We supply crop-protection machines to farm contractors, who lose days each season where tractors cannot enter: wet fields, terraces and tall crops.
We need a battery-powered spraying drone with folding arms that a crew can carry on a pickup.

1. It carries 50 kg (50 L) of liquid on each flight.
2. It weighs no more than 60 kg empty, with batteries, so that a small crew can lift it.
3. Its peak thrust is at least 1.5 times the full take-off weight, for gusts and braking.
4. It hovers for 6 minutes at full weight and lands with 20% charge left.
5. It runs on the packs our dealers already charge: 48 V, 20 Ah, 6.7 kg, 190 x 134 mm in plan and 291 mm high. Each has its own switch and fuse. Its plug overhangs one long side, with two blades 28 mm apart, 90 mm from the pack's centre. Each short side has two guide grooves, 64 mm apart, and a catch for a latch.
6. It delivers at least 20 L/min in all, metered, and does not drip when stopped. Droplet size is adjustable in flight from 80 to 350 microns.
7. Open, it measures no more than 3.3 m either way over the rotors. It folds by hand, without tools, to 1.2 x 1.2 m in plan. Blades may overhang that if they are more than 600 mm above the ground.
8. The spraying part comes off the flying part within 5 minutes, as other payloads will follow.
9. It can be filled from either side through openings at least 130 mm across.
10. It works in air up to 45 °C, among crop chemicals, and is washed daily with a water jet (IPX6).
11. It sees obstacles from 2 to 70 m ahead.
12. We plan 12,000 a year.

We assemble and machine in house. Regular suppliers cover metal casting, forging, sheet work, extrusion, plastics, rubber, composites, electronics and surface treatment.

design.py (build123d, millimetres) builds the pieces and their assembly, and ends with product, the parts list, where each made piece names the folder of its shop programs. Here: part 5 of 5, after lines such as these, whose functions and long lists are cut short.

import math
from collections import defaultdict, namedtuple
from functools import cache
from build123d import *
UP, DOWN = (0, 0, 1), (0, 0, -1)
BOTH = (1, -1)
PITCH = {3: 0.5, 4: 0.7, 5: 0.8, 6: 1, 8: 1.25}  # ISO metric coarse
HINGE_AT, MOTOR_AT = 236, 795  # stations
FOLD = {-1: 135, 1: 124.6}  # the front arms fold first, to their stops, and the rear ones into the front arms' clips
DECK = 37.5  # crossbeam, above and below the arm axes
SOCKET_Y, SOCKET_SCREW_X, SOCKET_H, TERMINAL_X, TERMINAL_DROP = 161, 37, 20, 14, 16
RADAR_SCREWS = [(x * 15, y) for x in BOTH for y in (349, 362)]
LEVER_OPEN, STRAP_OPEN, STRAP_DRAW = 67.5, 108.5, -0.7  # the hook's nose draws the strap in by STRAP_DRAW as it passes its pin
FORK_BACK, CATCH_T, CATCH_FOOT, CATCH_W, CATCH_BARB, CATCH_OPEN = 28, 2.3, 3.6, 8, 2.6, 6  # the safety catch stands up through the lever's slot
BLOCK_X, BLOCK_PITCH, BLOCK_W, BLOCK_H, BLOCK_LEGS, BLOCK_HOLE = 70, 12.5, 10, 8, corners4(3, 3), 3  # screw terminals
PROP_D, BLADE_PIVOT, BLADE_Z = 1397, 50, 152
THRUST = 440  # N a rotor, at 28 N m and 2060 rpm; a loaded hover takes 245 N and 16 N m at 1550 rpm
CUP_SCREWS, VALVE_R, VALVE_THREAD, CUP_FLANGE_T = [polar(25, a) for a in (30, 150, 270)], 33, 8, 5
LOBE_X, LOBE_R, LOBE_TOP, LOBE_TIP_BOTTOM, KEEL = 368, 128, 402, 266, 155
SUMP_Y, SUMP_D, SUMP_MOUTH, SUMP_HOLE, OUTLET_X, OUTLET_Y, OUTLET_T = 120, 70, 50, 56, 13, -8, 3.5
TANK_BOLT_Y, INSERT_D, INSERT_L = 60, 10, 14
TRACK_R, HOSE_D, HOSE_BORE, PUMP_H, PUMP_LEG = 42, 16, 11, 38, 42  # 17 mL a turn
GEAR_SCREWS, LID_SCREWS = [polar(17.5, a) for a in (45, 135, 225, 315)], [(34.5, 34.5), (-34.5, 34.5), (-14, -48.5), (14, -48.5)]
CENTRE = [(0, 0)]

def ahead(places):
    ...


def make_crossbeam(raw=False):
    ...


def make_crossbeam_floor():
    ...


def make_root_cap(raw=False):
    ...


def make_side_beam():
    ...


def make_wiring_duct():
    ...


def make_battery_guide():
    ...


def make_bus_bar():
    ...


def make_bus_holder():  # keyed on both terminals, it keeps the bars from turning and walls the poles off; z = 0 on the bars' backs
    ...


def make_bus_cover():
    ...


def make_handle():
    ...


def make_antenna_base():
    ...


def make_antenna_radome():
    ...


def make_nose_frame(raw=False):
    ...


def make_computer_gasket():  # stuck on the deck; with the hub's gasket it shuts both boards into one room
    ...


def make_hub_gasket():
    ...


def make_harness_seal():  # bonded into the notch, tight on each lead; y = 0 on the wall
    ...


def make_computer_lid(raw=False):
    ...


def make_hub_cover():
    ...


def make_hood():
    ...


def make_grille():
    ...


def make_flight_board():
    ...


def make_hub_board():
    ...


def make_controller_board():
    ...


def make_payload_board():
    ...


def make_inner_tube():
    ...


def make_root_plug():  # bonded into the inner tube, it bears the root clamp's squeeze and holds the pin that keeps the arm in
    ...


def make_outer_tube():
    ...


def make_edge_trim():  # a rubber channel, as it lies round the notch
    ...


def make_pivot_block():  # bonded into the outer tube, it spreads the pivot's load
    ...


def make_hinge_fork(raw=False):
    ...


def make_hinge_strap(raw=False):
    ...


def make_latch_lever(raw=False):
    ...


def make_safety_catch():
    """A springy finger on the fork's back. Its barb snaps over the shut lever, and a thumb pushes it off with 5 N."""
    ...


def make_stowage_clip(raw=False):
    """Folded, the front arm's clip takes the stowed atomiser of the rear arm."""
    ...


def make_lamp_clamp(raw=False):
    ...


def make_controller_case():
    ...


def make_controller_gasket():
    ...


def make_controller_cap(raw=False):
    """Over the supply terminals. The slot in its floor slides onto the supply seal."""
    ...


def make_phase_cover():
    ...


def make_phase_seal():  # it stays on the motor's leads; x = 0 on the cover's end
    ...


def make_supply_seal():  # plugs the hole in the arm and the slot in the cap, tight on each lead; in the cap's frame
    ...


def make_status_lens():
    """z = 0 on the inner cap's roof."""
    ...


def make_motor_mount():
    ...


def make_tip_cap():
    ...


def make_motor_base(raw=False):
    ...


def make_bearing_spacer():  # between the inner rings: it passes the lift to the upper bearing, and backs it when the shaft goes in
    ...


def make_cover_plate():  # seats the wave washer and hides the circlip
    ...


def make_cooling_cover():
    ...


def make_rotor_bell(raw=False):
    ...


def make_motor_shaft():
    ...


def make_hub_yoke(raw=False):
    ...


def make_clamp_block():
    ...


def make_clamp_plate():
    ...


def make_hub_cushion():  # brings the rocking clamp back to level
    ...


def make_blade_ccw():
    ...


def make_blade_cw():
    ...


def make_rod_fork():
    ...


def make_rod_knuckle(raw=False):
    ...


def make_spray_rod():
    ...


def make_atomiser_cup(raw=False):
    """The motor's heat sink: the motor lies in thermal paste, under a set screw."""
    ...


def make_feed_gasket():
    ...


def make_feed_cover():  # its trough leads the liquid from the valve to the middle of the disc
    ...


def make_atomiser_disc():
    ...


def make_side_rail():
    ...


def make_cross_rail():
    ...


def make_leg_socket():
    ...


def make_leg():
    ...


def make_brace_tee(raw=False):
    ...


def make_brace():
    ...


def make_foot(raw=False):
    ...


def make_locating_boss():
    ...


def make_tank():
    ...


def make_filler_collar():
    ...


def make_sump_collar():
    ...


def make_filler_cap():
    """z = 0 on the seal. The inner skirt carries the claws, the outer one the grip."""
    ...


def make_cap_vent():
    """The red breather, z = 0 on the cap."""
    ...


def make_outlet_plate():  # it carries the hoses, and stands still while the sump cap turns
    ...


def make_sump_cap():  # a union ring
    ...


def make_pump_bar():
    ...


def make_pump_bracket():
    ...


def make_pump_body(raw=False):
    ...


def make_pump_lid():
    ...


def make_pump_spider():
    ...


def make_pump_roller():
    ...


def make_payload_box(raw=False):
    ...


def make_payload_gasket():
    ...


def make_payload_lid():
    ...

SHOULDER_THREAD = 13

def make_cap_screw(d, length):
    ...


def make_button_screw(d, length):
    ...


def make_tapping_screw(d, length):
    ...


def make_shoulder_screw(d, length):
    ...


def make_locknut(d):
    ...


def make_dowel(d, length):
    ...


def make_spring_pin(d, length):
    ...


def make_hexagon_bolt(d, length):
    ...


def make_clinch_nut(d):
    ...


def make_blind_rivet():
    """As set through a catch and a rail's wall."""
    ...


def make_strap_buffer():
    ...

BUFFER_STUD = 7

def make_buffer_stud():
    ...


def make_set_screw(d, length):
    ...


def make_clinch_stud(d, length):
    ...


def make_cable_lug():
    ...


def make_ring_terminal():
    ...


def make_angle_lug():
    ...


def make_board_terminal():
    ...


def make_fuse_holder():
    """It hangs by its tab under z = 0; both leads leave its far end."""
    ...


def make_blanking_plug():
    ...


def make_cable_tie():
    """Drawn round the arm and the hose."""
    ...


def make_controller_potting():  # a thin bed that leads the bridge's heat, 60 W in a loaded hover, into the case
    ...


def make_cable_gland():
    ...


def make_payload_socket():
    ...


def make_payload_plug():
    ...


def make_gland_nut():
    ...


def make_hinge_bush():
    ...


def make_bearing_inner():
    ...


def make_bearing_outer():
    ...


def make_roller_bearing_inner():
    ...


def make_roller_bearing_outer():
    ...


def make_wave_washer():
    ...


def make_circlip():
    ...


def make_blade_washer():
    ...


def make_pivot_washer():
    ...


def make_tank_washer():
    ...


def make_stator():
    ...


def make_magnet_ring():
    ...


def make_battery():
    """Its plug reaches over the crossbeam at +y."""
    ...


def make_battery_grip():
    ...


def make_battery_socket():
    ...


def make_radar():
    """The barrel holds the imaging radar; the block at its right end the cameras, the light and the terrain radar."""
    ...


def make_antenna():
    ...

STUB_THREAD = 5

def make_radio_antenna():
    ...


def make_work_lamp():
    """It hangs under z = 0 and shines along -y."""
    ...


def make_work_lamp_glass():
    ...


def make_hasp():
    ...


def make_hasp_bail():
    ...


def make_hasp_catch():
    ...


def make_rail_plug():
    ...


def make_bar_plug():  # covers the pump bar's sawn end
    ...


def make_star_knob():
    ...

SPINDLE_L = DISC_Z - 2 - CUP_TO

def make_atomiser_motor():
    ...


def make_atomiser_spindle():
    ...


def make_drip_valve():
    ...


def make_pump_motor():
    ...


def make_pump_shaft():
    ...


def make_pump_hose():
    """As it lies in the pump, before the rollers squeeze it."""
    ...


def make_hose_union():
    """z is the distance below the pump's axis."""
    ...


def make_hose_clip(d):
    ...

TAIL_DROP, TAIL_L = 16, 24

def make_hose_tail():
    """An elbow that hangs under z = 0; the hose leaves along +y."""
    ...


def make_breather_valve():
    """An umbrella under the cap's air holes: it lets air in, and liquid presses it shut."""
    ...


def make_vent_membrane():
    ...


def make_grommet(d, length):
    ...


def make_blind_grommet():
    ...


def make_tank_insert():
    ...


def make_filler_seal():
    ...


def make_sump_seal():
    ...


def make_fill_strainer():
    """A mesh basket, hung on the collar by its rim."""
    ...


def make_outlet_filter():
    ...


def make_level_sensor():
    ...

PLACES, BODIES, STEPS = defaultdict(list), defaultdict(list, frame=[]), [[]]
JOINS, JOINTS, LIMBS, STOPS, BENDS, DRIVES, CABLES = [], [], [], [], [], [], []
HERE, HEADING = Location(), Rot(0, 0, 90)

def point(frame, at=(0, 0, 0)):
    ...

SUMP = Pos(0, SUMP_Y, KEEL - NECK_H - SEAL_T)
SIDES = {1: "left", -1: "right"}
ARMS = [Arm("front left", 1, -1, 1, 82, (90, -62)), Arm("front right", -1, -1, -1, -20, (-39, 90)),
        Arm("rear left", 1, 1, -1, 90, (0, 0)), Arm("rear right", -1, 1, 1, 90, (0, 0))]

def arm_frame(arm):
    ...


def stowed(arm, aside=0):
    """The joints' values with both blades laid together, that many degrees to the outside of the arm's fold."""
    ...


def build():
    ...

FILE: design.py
# ---------------------------------------------------------------- list of pieces
BLACK, ANODISED, PAINTED, RED = "#1d1e21 plastic", "black anodised", "#26272b paint", "#d8232f plastic"
NYLON, EXTRUDED, DIE_CAST = "PA6-GF30", "aluminium 6061-T6", "aluminium A380"
MADE = {
    (DIE_CAST, PAINTED): ["Crossbeam", "Root cap", "Nose frame", "Hinge fork", "Hinge strap", "Motor base", "Rotor bell", "Hub yoke", "Atomiser cup"],
    (DIE_CAST, "aluminium"): ["Computer lid"],
    (EXTRUDED, ANODISED): ["Side beam", "Inner tube", "Outer tube", "Root plug", "Pivot block", "Motor mount", "Clamp block", "Clamp plate", "Rod fork", "Spray rod",
                           "Leg", "Brace", "Pump bar", "Pump bracket", "Crossbeam floor"],
    (EXTRUDED, PAINTED): ["Side rail", "Cross rail", "Leg socket"],
    (EXTRUDED, "aluminium"): ["Bearing spacer"],
    ("aluminium 6063-T6", ANODISED): ["Controller case"],
    ("stainless steel 420", "stainless steel"): ["Motor shaft"],
    ("stainless steel 304", "stainless steel"): ["Pump spider"],
    ("copper", "copper"): ["Bus bar"],
    ("FR4", "green plastic"): ["Flight board", "Hub board", "Controller board", "Payload board"],
    (NYLON, BLACK): ["Battery guide", "Handle", "Lamp clamp", "Cover plate", "Cooling cover", "Rod knuckle", "Feed cover",
                     "Antenna base", "Brace tee", "Foot", "Locating boss", "Pump body", "Pump lid"],
    ("PPS-GF40", "#2c2e33 plastic"): ["Blade CCW", "Blade CW"],
    (NYLON, RED): ["Latch lever"],
    ("ASA", BLACK): ["Antenna radome", "Grille", "Hub cover", "Payload box", "Payload lid"],
    ("ASA", RED): ["Hood"],
    ("PC", RED): ["Tip cap"],
    ("PC V0", BLACK): ["Controller cap", "Phase cover", "Bus holder", "Bus cover"],
    ("PC", "#e9ecef plastic"): ["Status lens"],
    ("PVC", BLACK): ["Wiring duct"],
    ("acetal (POM)", BLACK): ["Atomiser disc", "Pump roller", "Stowage clip", "Safety catch"],
    ("rubber EPDM", "black rubber"): ["Hub cushion", "Supply seal", "Phase seal", "Harness seal"],
    ("rubber FKM", "black rubber"): ["Feed gasket"],
    ("foam", "black rubber"): ["Computer gasket", "Hub gasket", "Controller gasket", "Payload gasket"],
    ("HDPE", "#eceeee plastic"): ["Tank", "Filler collar", "Sump collar"],
    ("PP", "#4a4a4e plastic"): ["Filler cap", "Sump cap", "Outlet plate"],
    ("PP", RED): ["Cap vent"],
}
MATERIAL = {name: material for (material, _), names in MADE.items() for name in names}


def thread(d, start, end, male=False, pitch=None):
    return {"male": male, "d": d, "pitch": pitch or PITCH[d], "from": list(start), "to": list(end)}


def tapped(d, places, start, end):
    return [thread(d, (x, y, start), (x, y, end)) for x, y in places]


def bought(name, material, finish, grams, **words):
    return {"bought": name, "material": material, "finish": finish, "grams": grams, **words}


MOTOR_KIT = "frameless outer-rotor brushless motor 136 x 27, 78 rpm/V, 48 V 4100 W"
PACK = "lithium polymer battery pack 13S 48 V 20 Ah 962 Wh, with switch, fuse, protection board and thermistor"
PUMP_DRIVE = "brushless planetary gear motor with driver, 48 V 140 W, 5:1, 650 rpm, 2 N m"
SPINNER = "sealed brushless motor with driver 34 x 44, 48 V 130 W, 16000 rpm"
HASP, LAMP = "toggle latch 80 x 42 with wire bail, stainless, 1500 N", "LED work lamp 48 V 10 W, IP67"
BUFFER = "adjustable stop buffer 13 x 5, polyurethane 90 Shore A, on an M6 stud with locking patch"
GLAND, GLAND_STUB = "cable gland M12 x 1.5, cable 3 to 6.5 mm, nylon, IP68", thread(12, (0, 0, 0), (0, 0, -7), True, 1.5)
BOUGHT = {
    "Stator": bought(MOTOR_KIT, "electrical steel", "copper", 1150),
    "Magnet ring": bought(MOTOR_KIT, "steel", "steel", 420),
    "Bearing outer": {"bought": "BEARING 6003"},
    "Bearing inner": {"bought": "BEARING 6003"},
    "Circlip": bought("shaft circlip DIN 471 17 x 1, groove 16.2 x 1.1", "spring steel", "blackened spring steel", 0.8, flexible=True),
    "Wave washer": bought("wave spring washer for bearing 6202, 34.6 x 29 x 0.4, 60 N", "spring steel", "bright steel", 0.9, flexible=True),
    "Roller bearing outer": {"bought": "BEARING 696"},
    "Roller bearing inner": {"bought": "BEARING 696"},
    "Hinge bush": bought("flanged composite bush 10 x 12 x 12, flange 18", "mild steel strip with sintered bronze and PTFE lining", "tin-plated steel", 4.2),
    "Grooved pin 5x24": bought("centre-grooved pin ISO 8742 5 x 24, stainless", "stainless steel 303", "stainless steel", 3.7),
    "Cap screw M5x20": {"bought": "ISO4762 M5x20 10.9", "finish": "zinc steel"},
    "Button screw M6x12": {"bought": "ISO7380 M6x12 10.9", "finish": "zinc steel"},
    "Pivot washer": bought("flat washer 10.5 x 28 x 2.5, aluminium", "aluminium", ANODISED, 3.6),
    "Tank washer": bought("heavy washer 6.4 x 17 x 3 to DIN 7349, stainless", "stainless steel 304", "stainless steel", 4.6),
    "Cable lug": bought("tubular cable lug 10 mm2, M5, with heat-shrink sleeve", "copper, tinned", "tin", 3.3),
    "Angle lug": bought("tubular cable lug 10 mm2, M5, 90 degrees, with heat-shrink sleeve", "copper, tinned", "tin", 3.1),
    "Ring terminal": bought("ring terminal 1.5 mm2, M5, with heat-shrink sleeve", "copper, tinned", "tin", 0.9),
    "Board terminal": bought("high-current screw terminal for boards, 10 x 10, M5, four solder legs, 250 A", "brass", "tin", 5.9, threads=tapped(5, CENTRE, BLOCK_H, 0)),
    "Fuse holder": bought("sealed in-line fuse holder with mini blade fuse 58 V 15 A", "PA6", BLACK, 7),
    "Blanking plug": bought("blanking pin for a 4 mm cable seal", "PA6", BLACK, 0.15),
    "Blind grommet": bought("closed rubber grommet 20x3", "rubber EPDM", "black rubber", 0.8),
    "Edge trim": bought("rubber edge trim for 1.6 mm sheet, cut to length", "rubber EPDM", "black rubber", 1.2),
    "Breather valve": bought("umbrella check valve 28 mm, opens at 5 mbar", "rubber FKM", "black rubber", 1),
    "Vent membrane": bought("self-adhesive ePTFE pressure vent 12.7 mm, oleophobic, IP67", "PTFE", "white plastic", 0.05),
    "Blade washer": bought("nylon thrust washer 10 x 40 x 2", "PA6", BLACK, 2.6),
    "Battery": bought(PACK, "PC-ABS", "#b9bdc2 plastic", 6550),
    "Battery grip": bought(PACK, "PC-ABS", BLACK, 150),
    "Battery socket": bought("battery blade socket, 2 poles 60 V 250 A", "PA6-GF30", BLACK, 85,
                             threads=tapped(5, [(x * TERMINAL_X, 0) for x in BOTH], -TERMINAL_DROP, 12 - TERMINAL_DROP)),
    "Radar": bought("imaging radar and camera module 12 V 18 W, 1.5 to 80 m, CAN and USB video, IP67", "PC", "#2f3138 plastic", 620, threads=tapped(4, ahead(RADAR_SCREWS), DECK, DECK - 12)),
    "Antenna": bought("active helical RTK antenna 22 x 90, 3.3 V 30 mA", "PC", "green plastic", 25),
    "Radio antenna": bought("stub antenna 2.4 GHz 9 x 22, M6 stud with seal, coax tail", "PC", BLACK, 4, threads=[thread(6, (0, 0, 0), (0, 0, -STUB_THREAD), True)]),
    "Work lamp": bought(LAMP, "aluminium", PAINTED, 85, threads=tapped(5, CENTRE, 0, -10)),
    "Work lamp glass": bought(LAMP, "PC", "#d5d8dc plastic", 4),
    "Hasp": bought(HASP, "stainless steel 304", "blackened steel", 48),
    "Hasp bail": bought(HASP, "stainless steel 304", "stainless steel", 14),
    "Hasp catch": bought("catch plate for toggle latch 80, stainless", "stainless steel 304", "stainless steel", 15),
    "Rail plug": bought("ribbed tube plug 38 x 38", "HDPE", BLACK, 6),
    "Bar plug": bought("ribbed tube plug 19 x 19", "HDPE", BLACK, 1.3),
    "Star knob": bought("star knob 40, M8 threaded bush, DIN 6336", "pa6, glass-filled", BLACK, 20, threads=tapped(8, CENTRE, 0, 14)),
    "Atomiser motor": bought(SPINNER, "aluminium", "aluminium", 115),
    "Atomiser spindle": bought(SPINNER, "stainless steel 304", "stainless steel", 10, threads=tapped(3, CENTRE, SPINDLE_L, SPINDLE_L - 9)),
    "Drip valve": bought("diaphragm anti-drip valve 0.3 bar, 9 mm hose tail, stainless M8 nipple with seal", "PA6", BLACK, 18,
                         threads=[thread(VALVE_THREAD, (0, 0, 0), (0, 0, -CUP_FLANGE_T), True)]),
    "Pump motor": bought(PUMP_DRIVE, "aluminium", PAINTED, 480, threads=tapped(4, GEAR_SCREWS, 0, -9)),
    "Pump shaft": bought(PUMP_DRIVE, "steel", "steel", 34),
    "Pump hose": bought("peristaltic pump hose 11 x 16", "TPE", "#e3d9b5 plastic", 26, tube=HOSE_D),
    "Hose union": bought("reducing hose union with two union nuts, 16 to 12-14 mm", "PP", BLACK, 5),
    "Hose clip 12": bought("ear clip for 12 mm hose, stainless", "stainless steel 304", "stainless steel", 1.4),
    "Hose clip 14": bought("ear clip for 14 mm hose, stainless", "stainless steel 304", "stainless steel", 1.6),

    "Cable tie": bought("cable tie 4.8 x 250, nylon, 220 N", "pa66", BLACK, 1.75, flexible=True),
    "Cable gland": bought(GLAND, "PA6", BLACK, 3.9, threads=[GLAND_STUB]),
    "Gland nut": bought("gland locknut M12 x 1.5, nylon", "PA6", BLACK, 1, threads=[thread(12, (0, 0, 0), (0, 0, -5), pitch=1.5)]),
    "Payload socket": bought("circular connector M12 T, 4 pins, panel, 63 V, 12 A, IP67", "brass", "nickel", 14, threads=[GLAND_STUB, thread(12, (0, 0, 13), (0, 0, 5), pitch=1)]),
    "Payload plug": bought("circular cable plug M12 T, 4 pins, 63 V, 12 A, IP67", "PA6", BLACK, 16, threads=[thread(12, (0, 0, 13), (0, 0, 6), True, 1)]),
    "Blind rivet": bought("blind rivet 4 x 8, dome, aluminium, grip 3 to 5", "aluminium", "aluminium", 0.7, set=True),
    "Strap buffer": bought(BUFFER, "polyurethane rubber", "black rubber", 0.6),
    "Buffer stud": bought(BUFFER, "stainless steel 304", "stainless steel", 1.6, threads=[thread(6, (0, 0, 0), (0, 0, -BUFFER_STUD), True)]),
    "Controller potting": bought("thermally conductive potting compound, 3 W/m K", "silicone", "grey rubber", 9),
    "Filler seal": bought("lid seal 158 x 169 x 3, closed-cell EPDM foam", "foam", "black rubber", 1.5),
    "Sump seal": {"bought": "ORING 58x2.5", "material": "rubber FKM"},
    "Hose tail": bought("weld-in elbow hose tail 10 mm", "PP", BLACK, 2.4),
    "Tank insert": bought("knurled blind mould-in insert M6 x 14, brass", "brass", "brass", 4, threads=tapped(6, CENTRE, 0, 2 - INSERT_L)),
    "Fill strainer": bought("tank basket strainer 150 mm, stainless mesh", "PP", "grey plastic", 55),
    "Outlet filter": bought("suction filter 50 mm, 50 mesh", "PP", "grey plastic", 9),
    "Level sensor": bought("float level sensor 280 mm, 5 V, push-in", "PP", BLACK, 60),
}
STANDARDS = {"Cap screw": "ISO4762", "Button screw": "ISO7380", "Tapping screw": "TAPPING", "Locknut": "ISO10511", "Dowel": "ISO2338",
             "Hexagon bolt": "ISO4017", "Set screw": "ISO4026", "Clinch nut": "CLINCH", "Clinch stud": "STUD"}  # screws in tapped metal carry a locking patch


def list_pieces():
    pieces = {name: {"folder": name.lower().replace(" ", "_"), "material": material, "finish": finish} for (material, finish), names in MADE.items() for name in names}
    for name in PLACES:
        kind, _, size = name.rpartition(" ")
        if kind in STANDARDS:
            pieces[name] = {"bought": f"{STANDARDS[kind]} {size}", "finish": "stainless steel"}
        if kind == "Spring pin":
            length = int(size.partition("x")[2])
            pieces[name] = bought(f"slotted spring pin ISO 8752 5 x {length}, heavy duty, stainless", "stainless spring steel 301", "stainless steel", round(0.092 * length, 1))
        if kind == "Grommet":
            pieces[name] = bought(f"flanged rubber grommet {size}", "rubber EPDM", "black rubber", 0.5)
        if kind == "Shoulder screw":
            length = int(size.partition("x")[2])
            pieces[name] = bought(f"socket shoulder screw, ground shoulder 10 x {length}, thread M8 x 13, 12.9, zinc flake", "alloy steel 12.9", "zinc steel", 14 + 0.6 * length,
                                  threads=[thread(8, (0, 0, -length), (0, 0, -length - SHOULDER_THREAD), True)])
    return pieces | BOUGHT


def show():
    first = ARMS[0]
    latch, strap, fold, finger = (f"{first.name} {part}" for part in ("latch", "strap", "arm", "safety catch"))
    rods = [f"{side} spray rod" for side in SIDES.values()]
    opened = {f"{arm.name} blade {k}": -angle for arm in ARMS for k, angle in enumerate(arm.blades, 1)}
    turns = {drive["joint"]: 2880 if "atomiser" in drive["joint"] else 720 if "pump" in drive["joint"] else 1440 for drive in DRIVES}
    return [{"move": {strap: STRAP_DRAW, finger: CATCH_OPEN}, "seconds": 0.1},
            {"move": {**stowed(first), latch: LEVER_OPEN, **dict.fromkeys(rods, 90)}, "seconds": 0.6},
            {"move": {strap: STRAP_OPEN}, "seconds": 0.3},
            {"move": {fold: FOLD[first.y]}, "seconds": 1},
            {"move": {fold: 0}, "seconds": 1},
            {"move": {strap: STRAP_DRAW}, "seconds": 0.3},
            {"move": {**opened, latch: 0, **dict.fromkeys(rods, 0)}, "seconds": 0.8},
            {"move": {strap: 0, finger: 0}, "seconds": 0.1},
            {"move": turns, "seconds": 3, "steady": True}]


if __name__ == "__main__":
    build()
    assembly = Compound(children=[
        *[place * make_side_rail() for place in PLACES["Side rail"]],  # Side rail
        *[place * make_cross_rail() for place in PLACES["Cross rail"]],  # Cross rail
        *[place * make_leg_socket() for place in PLACES["Leg socket"]],  # Leg socket
        *[place * make_rail_plug() for place in PLACES["Rail plug"]],  # Rail plug
        *[place * make_bar_plug() for place in PLACES["Bar plug"]],  # Bar plug
        *[place * make_hasp_catch() for place in PLACES["Hasp catch"]],  # Hasp catch
        *[place * make_blind_rivet() for place in PLACES["Blind rivet"]],  # Blind rivet
        *[place * make_tank() for place in PLACES["Tank"]],  # Tank
        *[place * make_tank_insert() for place in PLACES["Tank insert"]],  # Tank insert
        *[place * make_level_sensor() for place in PLACES["Level sensor"]],  # Level sensor
        *[place * make_sump_collar() for place in PLACES["Sump collar"]],  # Sump collar
        *[place * make_outlet_filter() for place in PLACES["Outlet filter"]],  # Outlet filter
        *[place * make_sump_seal() for place in PLACES["Sump seal"]],  # Sump seal
        *[place * make_outlet_plate() for place in PLACES["Outlet plate"]],  # Outlet plate
        *[place * make_sump_cap() for place in PLACES["Sump cap"]],  # Sump cap
        *[place * make_hose_tail() for place in PLACES["Hose tail"]],  # Hose tail
        *[place * make_filler_collar() for place in PLACES["Filler collar"]],  # Filler collar
        *[place * make_fill_strainer() for place in PLACES["Fill strainer"]],  # Fill strainer
        *[place * make_filler_seal() for place in PLACES["Filler seal"]],  # Filler seal
        *[place * make_filler_cap() for place in PLACES["Filler cap"]],  # Filler cap
        *[place * make_cap_vent() for place in PLACES["Cap vent"]],  # Cap vent
        *[place * make_breather_valve() for place in PLACES["Breather valve"]],  # Breather valve
        *[place * make_tank_washer() for place in PLACES["Tank washer"]],  # Tank washer
        *[place * make_locating_boss() for place in PLACES["Locating boss"]],  # Locating boss
        *[place * make_leg() for place in PLACES["Leg"]],  # Leg
        *[place * make_brace() for place in PLACES["Brace"]],  # Brace
        *[place * make_brace_tee() for place in PLACES["Brace tee"]],  # Brace tee
        *[place * make_foot() for place in PLACES["Foot"]],  # Foot
        *[place * make_pump_bar() for place in PLACES["Pump bar"]],  # Pump bar
        *[place * make_pump_bracket() for place in PLACES["Pump bracket"]],  # Pump bracket
        *[place * make_pump_motor() for place in PLACES["Pump motor"]],  # Pump motor
        *[place * make_pump_shaft() for place in PLACES["Pump shaft"]],  # Pump shaft
        *[place * make_pump_body() for place in PLACES["Pump body"]],  # Pump body
        *[place * make_pump_spider() for place in PLACES["Pump spider"]],  # Pump spider
        *[place * make_pump_roller() for place in PLACES["Pump roller"]],  # Pump roller
        *[place * make_roller_bearing_outer() for place in PLACES["Roller bearing outer"]],  # Roller bearing outer
        *[place * make_roller_bearing_inner() for place in PLACES["Roller bearing inner"]],  # Roller bearing inner
        *[place * make_pump_hose() for place in PLACES["Pump hose"]],  # Pump hose
        *[place * make_hose_union() for place in PLACES["Hose union"]],  # Hose union
        *[place * make_pump_lid() for place in PLACES["Pump lid"]],  # Pump lid
        *[place * make_payload_box() for place in PLACES["Payload box"]],  # Payload box
        *[place * make_cable_gland() for place in PLACES["Cable gland"]],  # Cable gland
        *[place * make_gland_nut() for place in PLACES["Gland nut"]],  # Gland nut
        *[place * make_payload_socket() for place in PLACES["Payload socket"]],  # Payload socket
        *[place * make_payload_board() for place in PLACES["Payload board"]],  # Payload board
        *[place * make_payload_gasket() for place in PLACES["Payload gasket"]],  # Payload gasket
        *[place * make_payload_lid() for place in PLACES["Payload lid"]],  # Payload lid
        *[place * make_crossbeam() for place in PLACES["Crossbeam"]],  # Crossbeam
        *[place * make_crossbeam_floor() for place in PLACES["Crossbeam floor"]],  # Crossbeam floor
        *[place * make_side_beam() for place in PLACES["Side beam"]],  # Side beam
        *[place * make_wiring_duct() for place in PLACES["Wiring duct"]],  # Wiring duct
        *[place * make_battery_guide() for place in PLACES["Battery guide"]],  # Battery guide
        *[place * make_battery_socket() for place in PLACES["Battery socket"]],  # Battery socket
        *[place * make_bus_bar() for place in PLACES["Bus bar"]],  # Bus bar
        *[place * make_bus_holder() for place in PLACES["Bus holder"]],  # Bus holder
        *[place * make_bus_cover() for place in PLACES["Bus cover"]],  # Bus cover
        *[place * make_cable_lug() for place in PLACES["Cable lug"]],  # Cable lug
        *[place * make_angle_lug() for place in PLACES["Angle lug"]],  # Angle lug
        *[place * make_ring_terminal() for place in PLACES["Ring terminal"]],  # Ring terminal
        *[place * make_fuse_holder() for place in PLACES["Fuse holder"]],  # Fuse holder
        *[place * make_inner_tube() for place in PLACES["Inner tube"]],  # Inner tube
        *[place * make_root_plug() for place in PLACES["Root plug"]],  # Root plug
        *[place * make_lamp_clamp() for place in PLACES["Lamp clamp"]],  # Lamp clamp
        *[place * make_work_lamp() for place in PLACES["Work lamp"]],  # Work lamp
        *[place * make_work_lamp_glass() for place in PLACES["Work lamp glass"]],  # Work lamp glass
        *[place * make_hinge_fork() for place in PLACES["Hinge fork"]],  # Hinge fork
        *[place * make_outer_tube() for place in PLACES["Outer tube"]],  # Outer tube
        *[place * make_pivot_block() for place in PLACES["Pivot block"]],  # Pivot block
        *[place * make_edge_trim() for place in PLACES["Edge trim"]],  # Edge trim
        *[place * make_hinge_bush() for place in PLACES["Hinge bush"]],  # Hinge bush
        *[place * make_hinge_strap() for place in PLACES["Hinge strap"]],  # Hinge strap
        *[place * make_strap_buffer() for place in PLACES["Strap buffer"]],  # Strap buffer
        *[place * make_buffer_stud() for place in PLACES["Buffer stud"]],  # Buffer stud
        *[place * make_latch_lever() for place in PLACES["Latch lever"]],  # Latch lever
        *[place * make_safety_catch() for place in PLACES["Safety catch"]],  # Safety catch
        *[place * make_controller_case() for place in PLACES["Controller case"]],  # Controller case
        *[place * make_controller_board() for place in PLACES["Controller board"]],  # Controller board
        *[place * make_board_terminal() for place in PLACES["Board terminal"]],  # Board terminal
        *[place * make_controller_potting() for place in PLACES["Controller potting"]],  # Controller potting
        *[place * make_controller_gasket() for place in PLACES["Controller gasket"]],  # Controller gasket
        *[place * make_controller_cap() for place in PLACES["Controller cap"]],  # Controller cap
        *[place * make_supply_seal() for place in PLACES["Supply seal"]],  # Supply seal
        *[place * make_blind_grommet() for place in PLACES["Blind grommet"]],  # Blind grommet
        *[place * make_phase_cover() for place in PLACES["Phase cover"]],  # Phase cover
        *[place * make_phase_seal() for place in PLACES["Phase seal"]],  # Phase seal
        *[place * make_blanking_plug() for place in PLACES["Blanking plug"]],  # Blanking plug
        *[place * make_status_lens() for place in PLACES["Status lens"]],  # Status lens
        *[place * make_stowage_clip() for place in PLACES["Stowage clip"]],  # Stowage clip
        *[place * make_motor_mount() for place in PLACES["Motor mount"]],  # Motor mount
        *[place * make_motor_base() for place in PLACES["Motor base"]],  # Motor base
        *[place * make_stator() for place in PLACES["Stator"]],  # Stator
        *[place * make_bearing_outer() for place in PLACES["Bearing outer"]],  # Bearing outer
        *[place * make_bearing_inner() for place in PLACES["Bearing inner"]],  # Bearing inner
        *[place * make_bearing_spacer() for place in PLACES["Bearing spacer"]],  # Bearing spacer
        *[place * make_wave_washer() for place in PLACES["Wave washer"]],  # Wave washer
        *[place * make_cover_plate() for place in PLACES["Cover plate"]],  # Cover plate
        *[place * make_cooling_cover() for place in PLACES["Cooling cover"]],  # Cooling cover
        *[place * make_rotor_bell() for place in PLACES["Rotor bell"]],  # Rotor bell
        *[place * make_magnet_ring() for place in PLACES["Magnet ring"]],  # Magnet ring
        *[place * make_motor_shaft() for place in PLACES["Motor shaft"]],  # Motor shaft
        *[place * make_circlip() for place in PLACES["Circlip"]],  # Circlip
        *[place * make_tip_cap() for place in PLACES["Tip cap"]],  # Tip cap
        *[place * make_root_cap() for place in PLACES["Root cap"]],  # Root cap
        *[place * make_rod_fork() for place in PLACES["Rod fork"]],  # Rod fork
        *[place * make_rod_knuckle() for place in PLACES["Rod knuckle"]],  # Rod knuckle
        *[place * make_spray_rod() for place in PLACES["Spray rod"]],  # Spray rod
        *[place * make_atomiser_cup() for place in PLACES["Atomiser cup"]],  # Atomiser cup
        *[place * make_atomiser_motor() for place in PLACES["Atomiser motor"]],  # Atomiser motor
        *[place * make_atomiser_spindle() for place in PLACES["Atomiser spindle"]],  # Atomiser spindle
        *[place * make_drip_valve() for place in PLACES["Drip valve"]],  # Drip valve
        *[place * make_feed_gasket() for place in PLACES["Feed gasket"]],  # Feed gasket
        *[place * make_feed_cover() for place in PLACES["Feed cover"]],  # Feed cover
        *[place * make_atomiser_disc() for place in PLACES["Atomiser disc"]],  # Atomiser disc
        *[place * make_star_knob() for place in PLACES["Star knob"]],  # Star knob
        *[place * make_cable_tie() for place in PLACES["Cable tie"]],  # Cable tie
        *[place * make_nose_frame() for place in PLACES["Nose frame"]],  # Nose frame
        *[place * make_hub_board() for place in PLACES["Hub board"]],  # Hub board
        *[place * make_harness_seal() for place in PLACES["Harness seal"]],  # Harness seal
        *[place * make_hub_gasket() for place in PLACES["Hub gasket"]],  # Hub gasket
        *[place * make_hub_cover() for place in PLACES["Hub cover"]],  # Hub cover
        *[place * make_vent_membrane() for place in PLACES["Vent membrane"]],  # Vent membrane
        *[place * make_computer_gasket() for place in PLACES["Computer gasket"]],  # Computer gasket
        *[place * make_flight_board() for place in PLACES["Flight board"]],  # Flight board
        *[place * make_computer_lid() for place in PLACES["Computer lid"]],  # Computer lid
        *[place * make_radio_antenna() for place in PLACES["Radio antenna"]],  # Radio antenna
        *[place * make_radar() for place in PLACES["Radar"]],  # Radar
        *[place * make_hood() for place in PLACES["Hood"]],  # Hood
        *[place * make_grille() for place in PLACES["Grille"]],  # Grille
        *[place * make_antenna_base() for place in PLACES["Antenna base"]],  # Antenna base
        *[place * make_antenna() for place in PLACES["Antenna"]],  # Antenna
        *[place * make_antenna_radome() for place in PLACES["Antenna radome"]],  # Antenna radome
        *[place * make_handle() for place in PLACES["Handle"]],  # Handle
        *[place * make_hasp() for place in PLACES["Hasp"]],  # Hasp
        *[place * make_hasp_bail() for place in PLACES["Hasp bail"]],  # Hasp bail
        *[place * make_payload_plug() for place in PLACES["Payload plug"]],  # Payload plug
        *[place * make_hub_yoke() for place in PLACES["Hub yoke"]],  # Hub yoke
        *[place * make_hub_cushion() for place in PLACES["Hub cushion"]],  # Hub cushion
        *[place * make_clamp_plate() for place in PLACES["Clamp plate"]],  # Clamp plate
        *[place * make_clamp_block() for place in PLACES["Clamp block"]],  # Clamp block
        *[place * make_blade_washer() for place in PLACES["Blade washer"]],  # Blade washer
        *[place * make_pivot_washer() for place in PLACES["Pivot washer"]],  # Pivot washer
        *[place * make_blade_ccw() for place in PLACES["Blade CCW"]],  # Blade CCW
        *[place * make_blade_cw() for place in PLACES["Blade CW"]],  # Blade CW
        *[place * make_battery() for place in PLACES["Battery"]],  # Battery
        *[place * make_battery_grip() for place in PLACES["Battery grip"]],  # Battery grip
        *[place * make_button_screw(4, 12) for place in PLACES["Button screw M4x12"]],  # Button screw M4x12
        *[place * make_button_screw(4, 35) for place in PLACES["Button screw M4x35"]],  # Button screw M4x35
        *[place * make_button_screw(4, 40) for place in PLACES["Button screw M4x40"]],  # Button screw M4x40
        *[place * make_button_screw(5, 10) for place in PLACES["Button screw M5x10"]],  # Button screw M5x10
        *[place * make_button_screw(5, 45) for place in PLACES["Button screw M5x45"]],  # Button screw M5x45
        *[place * make_button_screw(5, 60) for place in PLACES["Button screw M5x60"]],  # Button screw M5x60
        *[place * make_button_screw(5, 8) for place in PLACES["Button screw M5x8"]],  # Button screw M5x8
        *[place * make_button_screw(6, 12) for place in PLACES["Button screw M6x12"]],  # Button screw M6x12
        *[place * make_button_screw(6, 16) for place in PLACES["Button screw M6x16"]],  # Button screw M6x16
        *[place * make_cap_screw(3, 12) for place in PLACES["Cap screw M3x12"]],  # Cap screw M3x12
        *[place * make_cap_screw(3, 20) for place in PLACES["Cap screw M3x20"]],  # Cap screw M3x20
        *[place * make_cap_screw(3, 45) for place in PLACES["Cap screw M3x45"]],  # Cap screw M3x45
        *[place * make_cap_screw(3, 8) for place in PLACES["Cap screw M3x8"]],  # Cap screw M3x8
        *[place * make_cap_screw(4, 14) for place in PLACES["Cap screw M4x14"]],  # Cap screw M4x14
        *[place * make_cap_screw(4, 60) for place in PLACES["Cap screw M4x60"]],  # Cap screw M4x60
        *[place * make_cap_screw(5, 12) for place in PLACES["Cap screw M5x12"]],  # Cap screw M5x12
        *[place * make_cap_screw(5, 14) for place in PLACES["Cap screw M5x14"]],  # Cap screw M5x14
        *[place * make_cap_screw(5, 20) for place in PLACES["Cap screw M5x20"]],  # Cap screw M5x20
        *[place * make_cap_screw(5, 30) for place in PLACES["Cap screw M5x30"]],  # Cap screw M5x30
        *[place * make_cap_screw(5, 35) for place in PLACES["Cap screw M5x35"]],  # Cap screw M5x35
        *[place * make_cap_screw(5, 70) for place in PLACES["Cap screw M5x70"]],  # Cap screw M5x70
        *[place * make_cap_screw(6, 16) for place in PLACES["Cap screw M6x16"]],  # Cap screw M6x16
        *[place * make_clinch_nut(4) for place in PLACES["Clinch nut M4"]],  # Clinch nut M4
        *[place * make_clinch_nut(5) for place in PLACES["Clinch nut M5"]],  # Clinch nut M5
        *[place * make_clinch_stud(5, 18) for place in PLACES["Clinch stud M5x18"]],  # Clinch stud M5x18
        *[place * make_dowel(6, 28) for place in PLACES["Dowel 6x28"]],  # Dowel 6x28
        *[place * make_dowel(8, 10) for place in PLACES["Dowel 8x10"]],  # Dowel 8x10
        *[place * make_grommet(20, 5) for place in PLACES["Grommet 20x5"]],  # Grommet 20x5
        *[place * make_grommet(25, 5) for place in PLACES["Grommet 25x5"]],  # Grommet 25x5
        *[place * make_grommet(6, 9) for place in PLACES["Grommet 6x9"]],  # Grommet 6x9
        *[place * make_grommet(8, 4) for place in PLACES["Grommet 8x4"]],  # Grommet 8x4
        *[place * make_dowel(5, 24) for place in PLACES["Grooved pin 5x24"]],  # Grooved pin 5x24
        *[place * make_hexagon_bolt(8, 50) for place in PLACES["Hexagon bolt M8x50"]],  # Hexagon bolt M8x50
        *[place * make_hose_clip(12) for place in PLACES["Hose clip 12"]],  # Hose clip 12
        *[place * make_hose_clip(14) for place in PLACES["Hose clip 14"]],  # Hose clip 14
        *[place * make_locknut(4) for place in PLACES["Locknut M4"]],  # Locknut M4
        *[place * make_locknut(5) for place in PLACES["Locknut M5"]],  # Locknut M5
        *[place * make_locknut(8) for place in PLACES["Locknut M8"]],  # Locknut M8
        *[place * make_set_screw(4, 4) for place in PLACES["Set screw M4x4"]],  # Set screw M4x4
        *[place * make_shoulder_screw(10, 30) for place in PLACES["Shoulder screw 10x30"]],  # Shoulder screw 10x30
        *[place * make_shoulder_screw(10, 60) for place in PLACES["Shoulder screw 10x60"]],  # Shoulder screw 10x60
        *[place * make_spring_pin(5, 40) for place in PLACES["Spring pin 5x40"]],  # Spring pin 5x40
        *[place * make_tapping_screw(2.9, 13) for place in PLACES["Tapping screw 2.9x13"]],  # Tapping screw 2.9x13
        *[place * make_tapping_screw(2.9, 25) for place in PLACES["Tapping screw 2.9x25"]],  # Tapping screw 2.9x25
        *[place * make_tapping_screw(3.5, 13) for place in PLACES["Tapping screw 3.5x13"]],  # Tapping screw 3.5x13
        *[place * make_tapping_screw(3.5, 32) for place in PLACES["Tapping screw 3.5x32"]],  # Tapping screw 3.5x32
        *[place * make_tapping_screw(4.2, 16) for place in PLACES["Tapping screw 4.2x16"]],  # Tapping screw 4.2x16
        *[place * make_tapping_screw(4.2, 9.5) for place in PLACES["Tapping screw 4.2x9.5"]],  # Tapping screw 4.2x9.5
    ])
    product = {
        "name": "Folding-arm agricultural spraying quadcopter, 50 kg payload",
        "yearly": 12000,
        "pieces": list_pieces(),
        "bodies": dict(BODIES),
        "joins": JOINS,
        "joints": JOINTS,
        "limbs": LIMBS,
        "stops": STOPS,
        "bends": BENDS,
        "drives": DRIVES,
        # Rails: 48 V from two packs in parallel (each with its switch and fuse) through the sockets to the bus bars: 250 A in a loaded hover,
        #        360 A rated, 640 A for seconds; 12 V, 3 A and 5 V, 1.5 A from the hub board, whose feed has a 15 A fuse at the bus;
        #        12 V for each controller's gates; 3.3 V on the other boards; 5 V for the level sensor.
        # Rotor motors: a controller board on each arm: 62 A from the bus and 131 A a phase in a loaded hover, 150 A a phase rated (18 N m),
        #        160 A from the bus and 245 A a phase for seconds (30 N m). Two 10 mm2 leads from the bus bars and three to the motor, each with
        #        screwed lugs, and a 3 mm CAN lead. As on all such craft they have no fuse but the packs'. The boards' small plugs are left off
        # Rotor angle: sensorless, from the three phase voltages and the three phase currents.
        # Atomisers: own drivers, 3 A; a fused 4 mm lead from the rear controller boards (on the front ones that socket stays free).
        # Pumps: own drivers, 3 A; a 5 mm lead from the payload board. Level sensor: a 3 mm lead to the same board.
        # The module has one plug (48 V, CAN), on a 6 mm lead from the hub board, and two hose joints, at the pumps' outlets.
        # Radar and cameras (12 V, a CAN bus of their own, USB video to the radio), work lamps (48 V) and flight board (5 V): a lead each from the hub board.
        # Two RTK antennas, fed through their coax, and the radio's own antenna: 1.2 mm coax to the flight board.
        # The lamps on the hub, flight and payload boards are for service, with the lids off.
        # There is no brake, encoder or wired stop: the motors are disarmed by radio and isolated at the packs.
        "cables": CABLES,
        "order": STEPS[0],
        "show": show(),
        "balances": True,
        "tools": [{"on": "Tank-1", "at": [0, 0, 290], "payload_kg": 50}],
        "carries": [{"on": ["Tank-1"], "newtons": 490}],
        "spec": {"grams": 46000, "volts": 48, "watts": 16400,  # mass and power are estimates
                 "loads": [{"on": "Hub yoke-3", "newtons": THRUST, "way": list(UP), "at": point(arm_frame(ARMS[2]), (MOTOR_AT, 0, BLADE_Z))}],
                 "flows": [{"of": "water", "bar": 0, "in": point(HERE, (LOBE_X, 0, LOBE_TOP)), "out": point(SUMP, (OUTLET_X, OUTLET_Y + TAIL_L - 2, -TAIL_DROP)), "bore": 4}]},
    }
